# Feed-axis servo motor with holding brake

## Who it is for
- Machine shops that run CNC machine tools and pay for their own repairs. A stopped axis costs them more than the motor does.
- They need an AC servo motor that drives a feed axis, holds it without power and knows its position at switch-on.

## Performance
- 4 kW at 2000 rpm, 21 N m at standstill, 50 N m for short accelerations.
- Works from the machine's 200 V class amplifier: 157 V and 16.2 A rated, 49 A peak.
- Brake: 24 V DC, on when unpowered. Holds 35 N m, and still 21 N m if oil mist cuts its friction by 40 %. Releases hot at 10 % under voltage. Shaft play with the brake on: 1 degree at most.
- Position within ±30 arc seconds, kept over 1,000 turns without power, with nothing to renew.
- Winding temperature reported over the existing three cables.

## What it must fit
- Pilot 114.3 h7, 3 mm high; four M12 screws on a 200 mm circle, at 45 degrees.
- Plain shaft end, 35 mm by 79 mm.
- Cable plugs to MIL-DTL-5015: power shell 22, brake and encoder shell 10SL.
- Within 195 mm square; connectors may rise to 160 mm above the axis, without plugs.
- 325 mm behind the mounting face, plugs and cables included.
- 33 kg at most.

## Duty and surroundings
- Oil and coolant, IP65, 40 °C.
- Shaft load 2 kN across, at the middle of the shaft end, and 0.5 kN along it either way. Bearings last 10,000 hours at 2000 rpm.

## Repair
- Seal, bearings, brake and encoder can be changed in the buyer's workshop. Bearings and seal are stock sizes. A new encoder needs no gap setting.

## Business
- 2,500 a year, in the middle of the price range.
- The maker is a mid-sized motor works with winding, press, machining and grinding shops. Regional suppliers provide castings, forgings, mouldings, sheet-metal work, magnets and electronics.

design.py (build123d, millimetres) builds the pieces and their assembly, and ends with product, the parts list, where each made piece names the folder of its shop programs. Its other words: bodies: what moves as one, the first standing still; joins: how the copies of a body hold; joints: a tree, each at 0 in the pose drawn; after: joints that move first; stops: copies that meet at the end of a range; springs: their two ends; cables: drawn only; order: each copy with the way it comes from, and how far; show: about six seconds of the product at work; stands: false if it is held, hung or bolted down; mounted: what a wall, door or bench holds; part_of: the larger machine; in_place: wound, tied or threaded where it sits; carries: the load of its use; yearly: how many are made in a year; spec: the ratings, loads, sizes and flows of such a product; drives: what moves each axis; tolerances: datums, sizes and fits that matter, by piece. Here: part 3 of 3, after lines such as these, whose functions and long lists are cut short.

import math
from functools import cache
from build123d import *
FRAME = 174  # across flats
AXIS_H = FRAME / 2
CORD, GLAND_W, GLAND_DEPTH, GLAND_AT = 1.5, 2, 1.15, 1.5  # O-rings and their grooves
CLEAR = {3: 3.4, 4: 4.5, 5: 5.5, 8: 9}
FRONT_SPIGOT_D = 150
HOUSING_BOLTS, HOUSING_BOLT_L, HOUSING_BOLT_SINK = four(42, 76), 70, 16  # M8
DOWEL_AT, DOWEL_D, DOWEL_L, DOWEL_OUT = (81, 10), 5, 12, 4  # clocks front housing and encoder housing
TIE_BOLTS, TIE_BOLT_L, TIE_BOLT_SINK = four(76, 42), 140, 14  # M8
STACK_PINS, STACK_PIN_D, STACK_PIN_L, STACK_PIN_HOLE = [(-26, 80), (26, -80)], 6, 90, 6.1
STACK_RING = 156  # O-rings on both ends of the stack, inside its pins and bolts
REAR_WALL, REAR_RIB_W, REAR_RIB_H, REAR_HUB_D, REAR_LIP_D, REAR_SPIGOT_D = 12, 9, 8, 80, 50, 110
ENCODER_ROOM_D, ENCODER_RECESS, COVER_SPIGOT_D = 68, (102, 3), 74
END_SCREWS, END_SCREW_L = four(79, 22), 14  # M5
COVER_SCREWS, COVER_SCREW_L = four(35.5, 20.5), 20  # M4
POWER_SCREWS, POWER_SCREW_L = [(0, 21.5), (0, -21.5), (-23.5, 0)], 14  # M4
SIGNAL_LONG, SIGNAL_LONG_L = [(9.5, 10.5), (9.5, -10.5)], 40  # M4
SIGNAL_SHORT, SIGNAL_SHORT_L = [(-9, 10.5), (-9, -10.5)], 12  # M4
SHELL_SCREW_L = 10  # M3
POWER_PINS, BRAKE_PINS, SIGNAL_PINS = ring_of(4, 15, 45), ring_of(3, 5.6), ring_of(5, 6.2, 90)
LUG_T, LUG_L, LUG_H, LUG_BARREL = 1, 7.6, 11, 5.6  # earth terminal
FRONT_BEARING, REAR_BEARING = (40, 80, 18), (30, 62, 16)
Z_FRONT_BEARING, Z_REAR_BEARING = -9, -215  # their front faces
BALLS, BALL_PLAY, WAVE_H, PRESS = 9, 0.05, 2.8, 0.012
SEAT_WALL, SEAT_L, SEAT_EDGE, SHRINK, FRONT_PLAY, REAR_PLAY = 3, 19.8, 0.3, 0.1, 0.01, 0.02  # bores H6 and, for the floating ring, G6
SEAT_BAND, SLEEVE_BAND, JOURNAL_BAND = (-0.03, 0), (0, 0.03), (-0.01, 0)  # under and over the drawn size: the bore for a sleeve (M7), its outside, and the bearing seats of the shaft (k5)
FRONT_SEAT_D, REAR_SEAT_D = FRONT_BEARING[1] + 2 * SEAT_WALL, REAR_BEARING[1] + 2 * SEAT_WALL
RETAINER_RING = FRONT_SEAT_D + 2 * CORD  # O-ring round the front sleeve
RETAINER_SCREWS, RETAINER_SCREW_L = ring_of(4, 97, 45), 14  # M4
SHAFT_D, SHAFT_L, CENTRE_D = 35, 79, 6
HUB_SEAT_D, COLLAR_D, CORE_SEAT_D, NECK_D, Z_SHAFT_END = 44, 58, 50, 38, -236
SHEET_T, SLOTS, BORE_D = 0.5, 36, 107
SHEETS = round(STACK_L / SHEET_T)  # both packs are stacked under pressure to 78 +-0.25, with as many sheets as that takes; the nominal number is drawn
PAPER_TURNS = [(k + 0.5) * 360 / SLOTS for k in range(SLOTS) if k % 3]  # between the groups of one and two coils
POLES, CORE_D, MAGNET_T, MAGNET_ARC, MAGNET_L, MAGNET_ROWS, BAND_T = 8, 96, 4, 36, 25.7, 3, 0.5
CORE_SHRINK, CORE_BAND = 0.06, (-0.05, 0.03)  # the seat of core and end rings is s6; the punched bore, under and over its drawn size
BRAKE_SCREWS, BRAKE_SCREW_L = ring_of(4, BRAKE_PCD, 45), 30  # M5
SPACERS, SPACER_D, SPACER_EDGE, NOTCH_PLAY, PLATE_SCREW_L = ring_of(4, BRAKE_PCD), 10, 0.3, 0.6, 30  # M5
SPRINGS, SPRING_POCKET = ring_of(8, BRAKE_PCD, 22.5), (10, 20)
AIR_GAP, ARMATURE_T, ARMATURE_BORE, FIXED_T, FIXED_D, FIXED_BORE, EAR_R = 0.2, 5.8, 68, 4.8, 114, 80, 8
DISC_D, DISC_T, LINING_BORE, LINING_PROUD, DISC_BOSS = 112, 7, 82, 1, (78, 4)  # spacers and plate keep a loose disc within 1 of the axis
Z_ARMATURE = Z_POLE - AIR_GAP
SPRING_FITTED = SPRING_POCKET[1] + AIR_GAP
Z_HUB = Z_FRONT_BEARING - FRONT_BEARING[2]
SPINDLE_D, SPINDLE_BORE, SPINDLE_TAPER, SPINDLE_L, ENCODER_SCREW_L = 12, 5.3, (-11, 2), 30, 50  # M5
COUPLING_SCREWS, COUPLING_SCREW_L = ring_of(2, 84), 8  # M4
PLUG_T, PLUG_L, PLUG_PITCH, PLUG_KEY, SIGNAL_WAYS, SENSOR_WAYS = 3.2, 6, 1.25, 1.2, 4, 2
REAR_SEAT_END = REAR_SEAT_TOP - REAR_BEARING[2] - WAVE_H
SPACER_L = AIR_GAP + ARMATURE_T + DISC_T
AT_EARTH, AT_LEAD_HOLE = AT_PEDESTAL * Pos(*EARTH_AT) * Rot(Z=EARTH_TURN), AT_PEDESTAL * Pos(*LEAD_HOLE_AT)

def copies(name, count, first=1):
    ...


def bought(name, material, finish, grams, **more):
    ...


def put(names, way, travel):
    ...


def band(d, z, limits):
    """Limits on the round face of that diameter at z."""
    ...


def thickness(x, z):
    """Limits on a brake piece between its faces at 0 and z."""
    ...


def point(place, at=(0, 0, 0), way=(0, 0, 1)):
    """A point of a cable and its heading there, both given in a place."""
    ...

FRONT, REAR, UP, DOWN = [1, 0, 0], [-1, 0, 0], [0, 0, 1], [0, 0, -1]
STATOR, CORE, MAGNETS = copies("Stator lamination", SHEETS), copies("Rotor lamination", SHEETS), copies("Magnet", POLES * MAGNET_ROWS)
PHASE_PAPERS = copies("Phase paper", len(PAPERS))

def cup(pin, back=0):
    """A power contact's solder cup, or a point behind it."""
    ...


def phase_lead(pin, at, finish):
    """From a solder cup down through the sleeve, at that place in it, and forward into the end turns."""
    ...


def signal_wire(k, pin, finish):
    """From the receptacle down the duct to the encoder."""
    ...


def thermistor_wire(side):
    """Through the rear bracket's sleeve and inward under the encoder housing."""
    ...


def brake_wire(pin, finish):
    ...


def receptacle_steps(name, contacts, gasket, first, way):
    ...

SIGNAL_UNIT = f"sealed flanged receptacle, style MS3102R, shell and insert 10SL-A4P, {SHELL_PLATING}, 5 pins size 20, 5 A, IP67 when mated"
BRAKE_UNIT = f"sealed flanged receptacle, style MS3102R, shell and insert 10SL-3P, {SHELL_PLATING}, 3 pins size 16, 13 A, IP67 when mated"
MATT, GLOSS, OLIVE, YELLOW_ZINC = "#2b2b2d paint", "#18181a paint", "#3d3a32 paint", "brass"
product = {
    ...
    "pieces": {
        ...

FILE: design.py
        "Signal insert": bought(SIGNAL_UNIT, "rubber CR", "black rubber", 2),
        "Signal contact": bought(SIGNAL_UNIT, "brass", "gold", 0.2),
        "Brake receptacle": bought(BRAKE_UNIT, "aluminium", OLIVE, 7),
        "Brake insert": bought(BRAKE_UNIT, "rubber CR", "black rubber", 2),
        "Brake contact": bought(BRAKE_UNIT, "brass", "silver", 0.5),
        "Large receptacle gasket": bought("flange gasket for MS3102 shell 22", "rubber NBR", "black rubber", 1),
        "Small receptacle gasket": bought("flange gasket for MS3102 shell 10SL", "rubber NBR", "black rubber", 0.5),
        **{name: {"bought": f"ORING {bore - 2 * CORD:g}x{CORD}"} for name, bore in (
            ("Housing O-ring", FRONT_SPIGOT_D), ("Stack O-ring", STACK_RING), ("Retainer O-ring", RETAINER_RING), ("Encoder O-ring", REAR_SPIGOT_D), ("Cover O-ring", COVER_SPIGOT_D))},
        **{name: {"bought": f"ISO4762 M{d}x{length}", "finish": "blackened steel"} for name, d, length in (
            ("Tie bolt", 8, TIE_BOLT_L), ("Housing bolt", 8, HOUSING_BOLT_L), ("Retainer screw", 4, RETAINER_SCREW_L), ("Brake screw", 5, BRAKE_SCREW_L),
            ("End screw", 5, END_SCREW_L), ("Cover screw", 4, COVER_SCREW_L), ("Power box screw", 4, POWER_SCREW_L),
            ("Long box screw", 4, SIGNAL_LONG_L), ("Short box screw", 4, SIGNAL_SHORT_L), ("Encoder screw", 5, ENCODER_SCREW_L), ("Coupling screw", 4, COUPLING_SCREW_L))},
        "Plate screw": {"bought": f"ISO10642 M5x{PLATE_SCREW_L}"},
        "Earth screw": {"bought": "ISO7045 M4x8"},
        "Receptacle screw": {"bought": f"ISO7045 M3x{SHELL_SCREW_L}", "finish": YELLOW_ZINC},
        "Stack pin": {"bought": f"ISO2338 {STACK_PIN_D}x{STACK_PIN_L}"},
        "Dowel": {"bought": f"ISO2338 {DOWEL_D}x{DOWEL_L}"},
    },
    "tolerances": {
        "Front housing": {"features": [band(FRONT_SEAT_D, Z_HUB + SEAT_L / 2, SEAT_BAND)]},
        "Rear bracket": {"features": [band(REAR_SEAT_D, REAR_SEAT_END + SEAT_L / 2, SEAT_BAND)]},
        "Front bearing sleeve": {"features": [band(FRONT_SEAT_D + SHRINK, SEAT_L / 2, SLEEVE_BAND)]},
        "Rear bearing sleeve": {"features": [band(REAR_SEAT_D + SHRINK, SEAT_L / 2, SLEEVE_BAND)]},
        "Shaft": {"features": [band(bore + PRESS, z - width / 2, JOURNAL_BAND) for (bore, _, width), z in ((FRONT_BEARING, Z_FRONT_BEARING), (REAR_BEARING, Z_REAR_BEARING))]},
        "Rotor lamination": {"features": [band(CORE_SEAT_D, SHEET_T / 2, CORE_BAND)]},
        "Brake spacer": thickness((SPACER_D + CLEAR[5]) / 4, SPACER_L),
        "Brake armature": thickness(LINING_BORE / 2, ARMATURE_T),
    },
    # The balls' cages run at 0.4 of the shaft's speed, and the friction disc floats along its spline
    "bodies": {
        "frame": ["Front housing-1"],
        "rotor": ["Shaft-1", *CORE, *MAGNETS, "End ring-1", "End ring-2", "Magnet band-1", "Front inner ring-1", "Rear inner ring-1", "Front circlip-1", "Rear circlip-1",
                  "Front balls-1", "Rear balls-1", "Brake hub-1", "Hub key-1", "Friction disc-1", "Encoder shaft-1", "Encoder screw-1"],
        "armature": ["Brake armature-1"],
    },
    # Varnish bonds and seals the whole stack, and each liner and magnet is bonded to every lamination that it touches; one is named
    # The stack is laser-welded along the roots of its corner channels, flush under the paint
    # The screws of brake, retainer and encoder go in with thread-locking compound
    "joins": [
        *[[a, b, "weld"] for a, b in zip(STATOR, STATOR[1:])],
        *[[name, "Winding-1", "glue"] for name in (*copies("Slot liner", SLOTS), *copies("Slot wedge", SLOTS), *copies("Slot separator", SLOTS), *PHASE_PAPERS, "Thermistor-1")],  # by the impregnating varnish
        *[[name, STATOR[SHEETS // 2], "glue"] for name in copies("Slot liner", SLOTS)],
        *[[name, "Intermediate bracket-1", "press"] for name in ("Stack pin-1", "Stack pin-2", "Dowel-1")], ["Dowel-2", "Rear bracket-1", "press"],
        *[[name, "Shaft-1", "press"] for name in (*CORE, "End ring-1", "End ring-2", "Front inner ring-1", "Rear inner ring-1", "Brake hub-1")],
        ["Front bearing sleeve-1", "Front housing-1", "press"], ["Rear bearing sleeve-1", "Rear bracket-1", "press"],
        *[[name, CORE[(2 * (k // POLES) + 1) * SHEETS // (2 * MAGNET_ROWS)], "glue"] for k, name in enumerate(MAGNETS)], ["Magnet band-1", "Magnet-1", "glue"],
        ["Shaft seal-1", "Bearing retainer-1", "press"], ["Brake coil-1", "Brake magnet body-1", "glue"],
        ["Lead sleeve-1", "Rear bracket-1", "glue"], ["Thermistor sleeve-1", "Rear bracket-1", "glue"], ["Coil sleeve-1", "Brake magnet body-1", "glue"],
        ["Signal plug-1", "Encoder body-1", "press"], ["Thermistor plug-1", "Encoder body-1", "press"],
        ["Rating plate-1", "Intermediate bracket-1", "glue"], ["Warning label-1", "Front housing-1", "glue"],
    ],
    "joints": [
        {"name": "brake", "type": "slide", "on": "frame", "moves": "armature", "at": [Z_ARMATURE, 0, AXIS_H], "axis": FRONT, "range": [0, AIR_GAP]},
        {"name": "shaft", "type": "hinge", "on": "frame", "moves": "rotor", "at": [0, 0, AXIS_H], "axis": FRONT, "after": {"brake": AIR_GAP}},
    ],
    "stops": [{"joint": "brake", "at": 0, "between": ["Brake armature-1", "Friction disc-1"]}, {"joint": "brake", "at": AIR_GAP, "between": ["Brake armature-1", "Brake magnet body-1"]}],
    # Eight springs of 145 N clamp two linings at 49 mm mean radius: 39 N m at a friction of 0.35
    "springs": [{"copy": name, "from": ["frame", [Z_ARMATURE + SPRING_FITTED, x, AXIS_H + y]], "to": ["armature", [Z_ARMATURE, x, AXIS_H + y]]}
                for name, (x, y) in zip(copies("Brake spring", len(SPRINGS)), SPRINGS)],
    # All 24 magnets drive; 21 N m holds at a standstill, and 19.1 at 2000 rpm
    # The brake's slide is driven too: even hot and at 10% under its voltage, the coil pulls the armature with 2100 N against the springs' 1160
    "drives": [{"joint": "shaft", "by": ["Winding-1", "Magnet-1"], "rated": 21, "peak": 57, "speed": 12000, "brake": True}],
    # Supplies, all from the machine's cabinet, which holds their fuses and whose stop circuit cuts the amplifier and the brake relay:
    #   motor: servo amplifier, three phases, 157 V, 16.2 A rated and 49 A peak; power receptacle to winding by three 3.5 mm2 leads, and an earth lead to its own screw on the bare pedestal, to which the box is bonded
    #   brake: relay with surge suppressor, 24 V DC, 1.25 A; brake receptacle to coil by two 0.5 mm2 leads; without current the springs hold the shaft
    #   encoder: amplifier, 5 V, 0.16 A; signal receptacle to the encoder's plug by 5 V, 0 V and an RS-485 pair; the fifth pin is spare
    #   thermistor: the encoder's sensor input, by two double-insulated wires through the rear bracket; the encoder reports it to the amplifier
    # Each lead is 40 longer than its way, so that its receptacle is soldered outside the motor, and is laced or potted at its inner end
    "cables": [
        {"d": 3.2, "finish": "green plastic", "through": [cup(POWER_PINS[3]), point(AT_EARTH, (LUG_L, 0, LUG_H), DOWN)]},
        *[phase_lead(*lead) for lead in zip(POWER_PINS, ((-5, 2.5), (-5, -2.5), (-0.5, 0)), ("red plastic", "white plastic", "black plastic"))],
        *[brake_wire(pin, finish) for pin, finish in zip(BRAKE_PINS[1:], ("red plastic", "blue plastic"))],
        *[signal_wire(k, *wire) for k, wire in enumerate(((2, "red plastic"), (1, "black plastic"), (3, "blue plastic"), (4, "yellow plastic")))],
        *[thermistor_wire(side * PLUG_PITCH / 2) for side in (1, -1)],
    ],
    "order": [
        {"put": STATOR[:1]}, put(copies("Stack pin", 2), REAR, 15), *[put(name, REAR, STACK_PIN_L) for name in STATOR[1:]],
        *[put(copies(name, SLOTS), REAR, 90) for name in ("Slot liner", "Slot separator", "Slot wedge")],
        {"put": ["Winding-1"], "in_place": "wound"},  # separators and wedges are drawn in with their layers of coils
        put(PHASE_PAPERS[:len(PAPER_TURNS)], FRONT, 20), put(PHASE_PAPERS[len(PAPER_TURNS):], REAR, 20), put("Thermistor-1", REAR, 10),
        {"group": "middle", "steps": [{"put": ["Intermediate bracket-1"]}, put("Stack O-ring-1", REAR, 5), put("Dowel-1", FRONT, 15), put("Housing O-ring-1", FRONT, 15)]},
        put("@middle", FRONT, 40),
        {"group": "rear end", "steps": [
            {"put": ["Rear bracket-1"]}, put("Rear bearing sleeve-1", FRONT, 60), put("Stack O-ring-2", FRONT, 5), put("Thermistor sleeve-1", FRONT, 55), put("Wave washer-1", FRONT, 60),
            put("Dowel-2", REAR, 15)]},
        put("@rear end", REAR, 40), put(copies("Tie bolt", 4), REAR, 160),
        # Core and rings are heated to 280 C, which opens their bores by 0.15, and drop onto the shaft
        {"group": "core", "steps": [{"put": CORE[:1]}, *[put(name, REAR, 5) for name in CORE[1:]]]},
        {"group": "rotor", "steps": [
            {"put": ["Shaft-1"]}, put("End ring-1", REAR, 145), put("@core", REAR, 140), put("End ring-2", REAR, 60),
            *[put(MAGNETS[row * POLES:(row + 1) * POLES], REAR, 140) for row in range(MAGNET_ROWS)],
            {"put": ["Magnet band-1"], "in_place": "wound"}, put("Hub key-1", UP, 20), put("Brake hub-1", FRONT, 160),
            put(["Rear inner ring-1", "Rear balls-1", "Rear outer ring-1"], REAR, 25), put("Rear circlip-1", REAR, 10)]},

        # The brake is closed round a centring plug, and is gauged, run in and tested before it goes into the housing
        {"group": "brake", "steps": [
            {"put": ["Brake magnet body-1"]}, put("Brake coil-1", REAR, 25), put("Coil sleeve-1", FRONT, 12), put(copies("Brake spring", len(SPRINGS)), REAR, 25),
            put(copies("Brake spacer", 4), REAR, 15), put("Brake armature-1", REAR, 20), put("Friction disc-1", REAR, 20), put("Brake plate-1", REAR, 15), put(copies("Plate screw", 4), REAR, 40)]},
        {"group": "front end", "steps": [
            {"put": ["Front housing-1"]}, put("Front bearing sleeve-1", FRONT, 35), put("@brake", REAR, 50), put(copies("Brake screw", 4), REAR, 60),
            *receptacle_steps("Brake", 3, "Small receptacle gasket-2", 9, UP)]},
        {"group": "retainer", "steps": [{"put": ["Bearing retainer-1"]}, put("Shaft seal-1", FRONT, 12)]},
        # The rotor stands upright, away from the stator's pull; 24 V on the receptacle free the disc, which finds the spline in plain view
        {"group": "drive end", "steps": [
            {"put": ["@rotor"]}, put("@front end", FRONT, 160), put(["Front inner ring-1", "Front balls-1", "Front outer ring-1"], FRONT, 110), put("Front circlip-1", FRONT, 95),
            put("Retainer O-ring-1", FRONT, 95), put("@retainer", FRONT, 95), put(copies("Retainer screw", 4), FRONT, 25)]},
        # With both bearings on, the rotor is held off the teeth by guide rods in the housing bolts' holes and by a mandrel in its taper, which runs in a bush in the rear recess
        put("@drive end", FRONT, 180), put(copies("Housing bolt", 4), FRONT, 95),
        put(["Encoder body-1", "Encoder shaft-1"], REAR, 25), put("Encoder screw-1", REAR, 70), put(copies("Coupling screw", 2), REAR, 20),
        # The signal receptacle comes with its wires and their plug, which drops through box and duct; the cover goes on once the electrical zero is stored
        {"group": "signal box", "steps": [{"put": ["Signal box-1"]}, *receptacle_steps("Signal", len(SIGNAL_PINS), "Small receptacle gasket-1", 5, FRONT)]},
        {"group": "encoder housing", "steps": [
            {"put": ["Encoder housing-1"]}, put("Encoder O-ring-1", FRONT, 10), put("Cover O-ring-1", REAR, 10), put("Signal box gasket-1", UP, 10), put("@signal box", UP, 20),
            put(copies("Long box screw", 2) + copies("Short box screw", 2), UP, 50)]},
        put("@encoder housing", REAR, 70), put(copies("End screw", 4), REAR, 25), put(["Signal plug-1", "Thermistor plug-1"], REAR, 15),
        put("Encoder cover-1", REAR, 20), put(copies("Cover screw", 4), REAR, 30),
        # The four power leads are led out through the box's open front and soldered there, before the receptacle shuts it
        put("Lead sleeve-1", UP, 35), put("Earth terminal-1", UP, 15), put("Earth washer-1", UP, 15), put("Earth screw-1", UP, 25), put("Power box gasket-1", UP, 60),
        put("Power box-1", UP, 50), put(copies("Bonding washer", 3), UP, 60), put(copies("Power box screw", 3), UP, 60), *receptacle_steps("Power", 4, "Large receptacle gasket-1", 1, FRONT),
        put(["Rating plate-1", "Warning label-1"], UP, 10),
    ],
    "show": [{"move": {"brake": AIR_GAP}, "seconds": 0.5}, {"move": {"shaft": 1440}, "seconds": 3, "steady": True}, {"move": {"shaft": 360}, "seconds": 2}, {"move": {"brake": 0}, "seconds": 0.5}],
    "carries": [{"on": ["Shaft-1"], "newtons": 2000}],
    "stands": False,
    "mounted": ["Front housing-1"],
    "part_of": "feed axis of a CNC machine tool",
    "spec": {"size": [371, FRAME, 228], "grams": 29000, "volts": 157, "watts": 4000, "ip": 65, "mates": [["Front housing-1", "PCD 200"]],
             "loads": [{"joint": "shaft", "newton_metres": 21}, {"on": "Shaft-1", "newtons": 500, "way": REAR, "at": [SHAFT_L, 0, AXIS_H]}]},
}
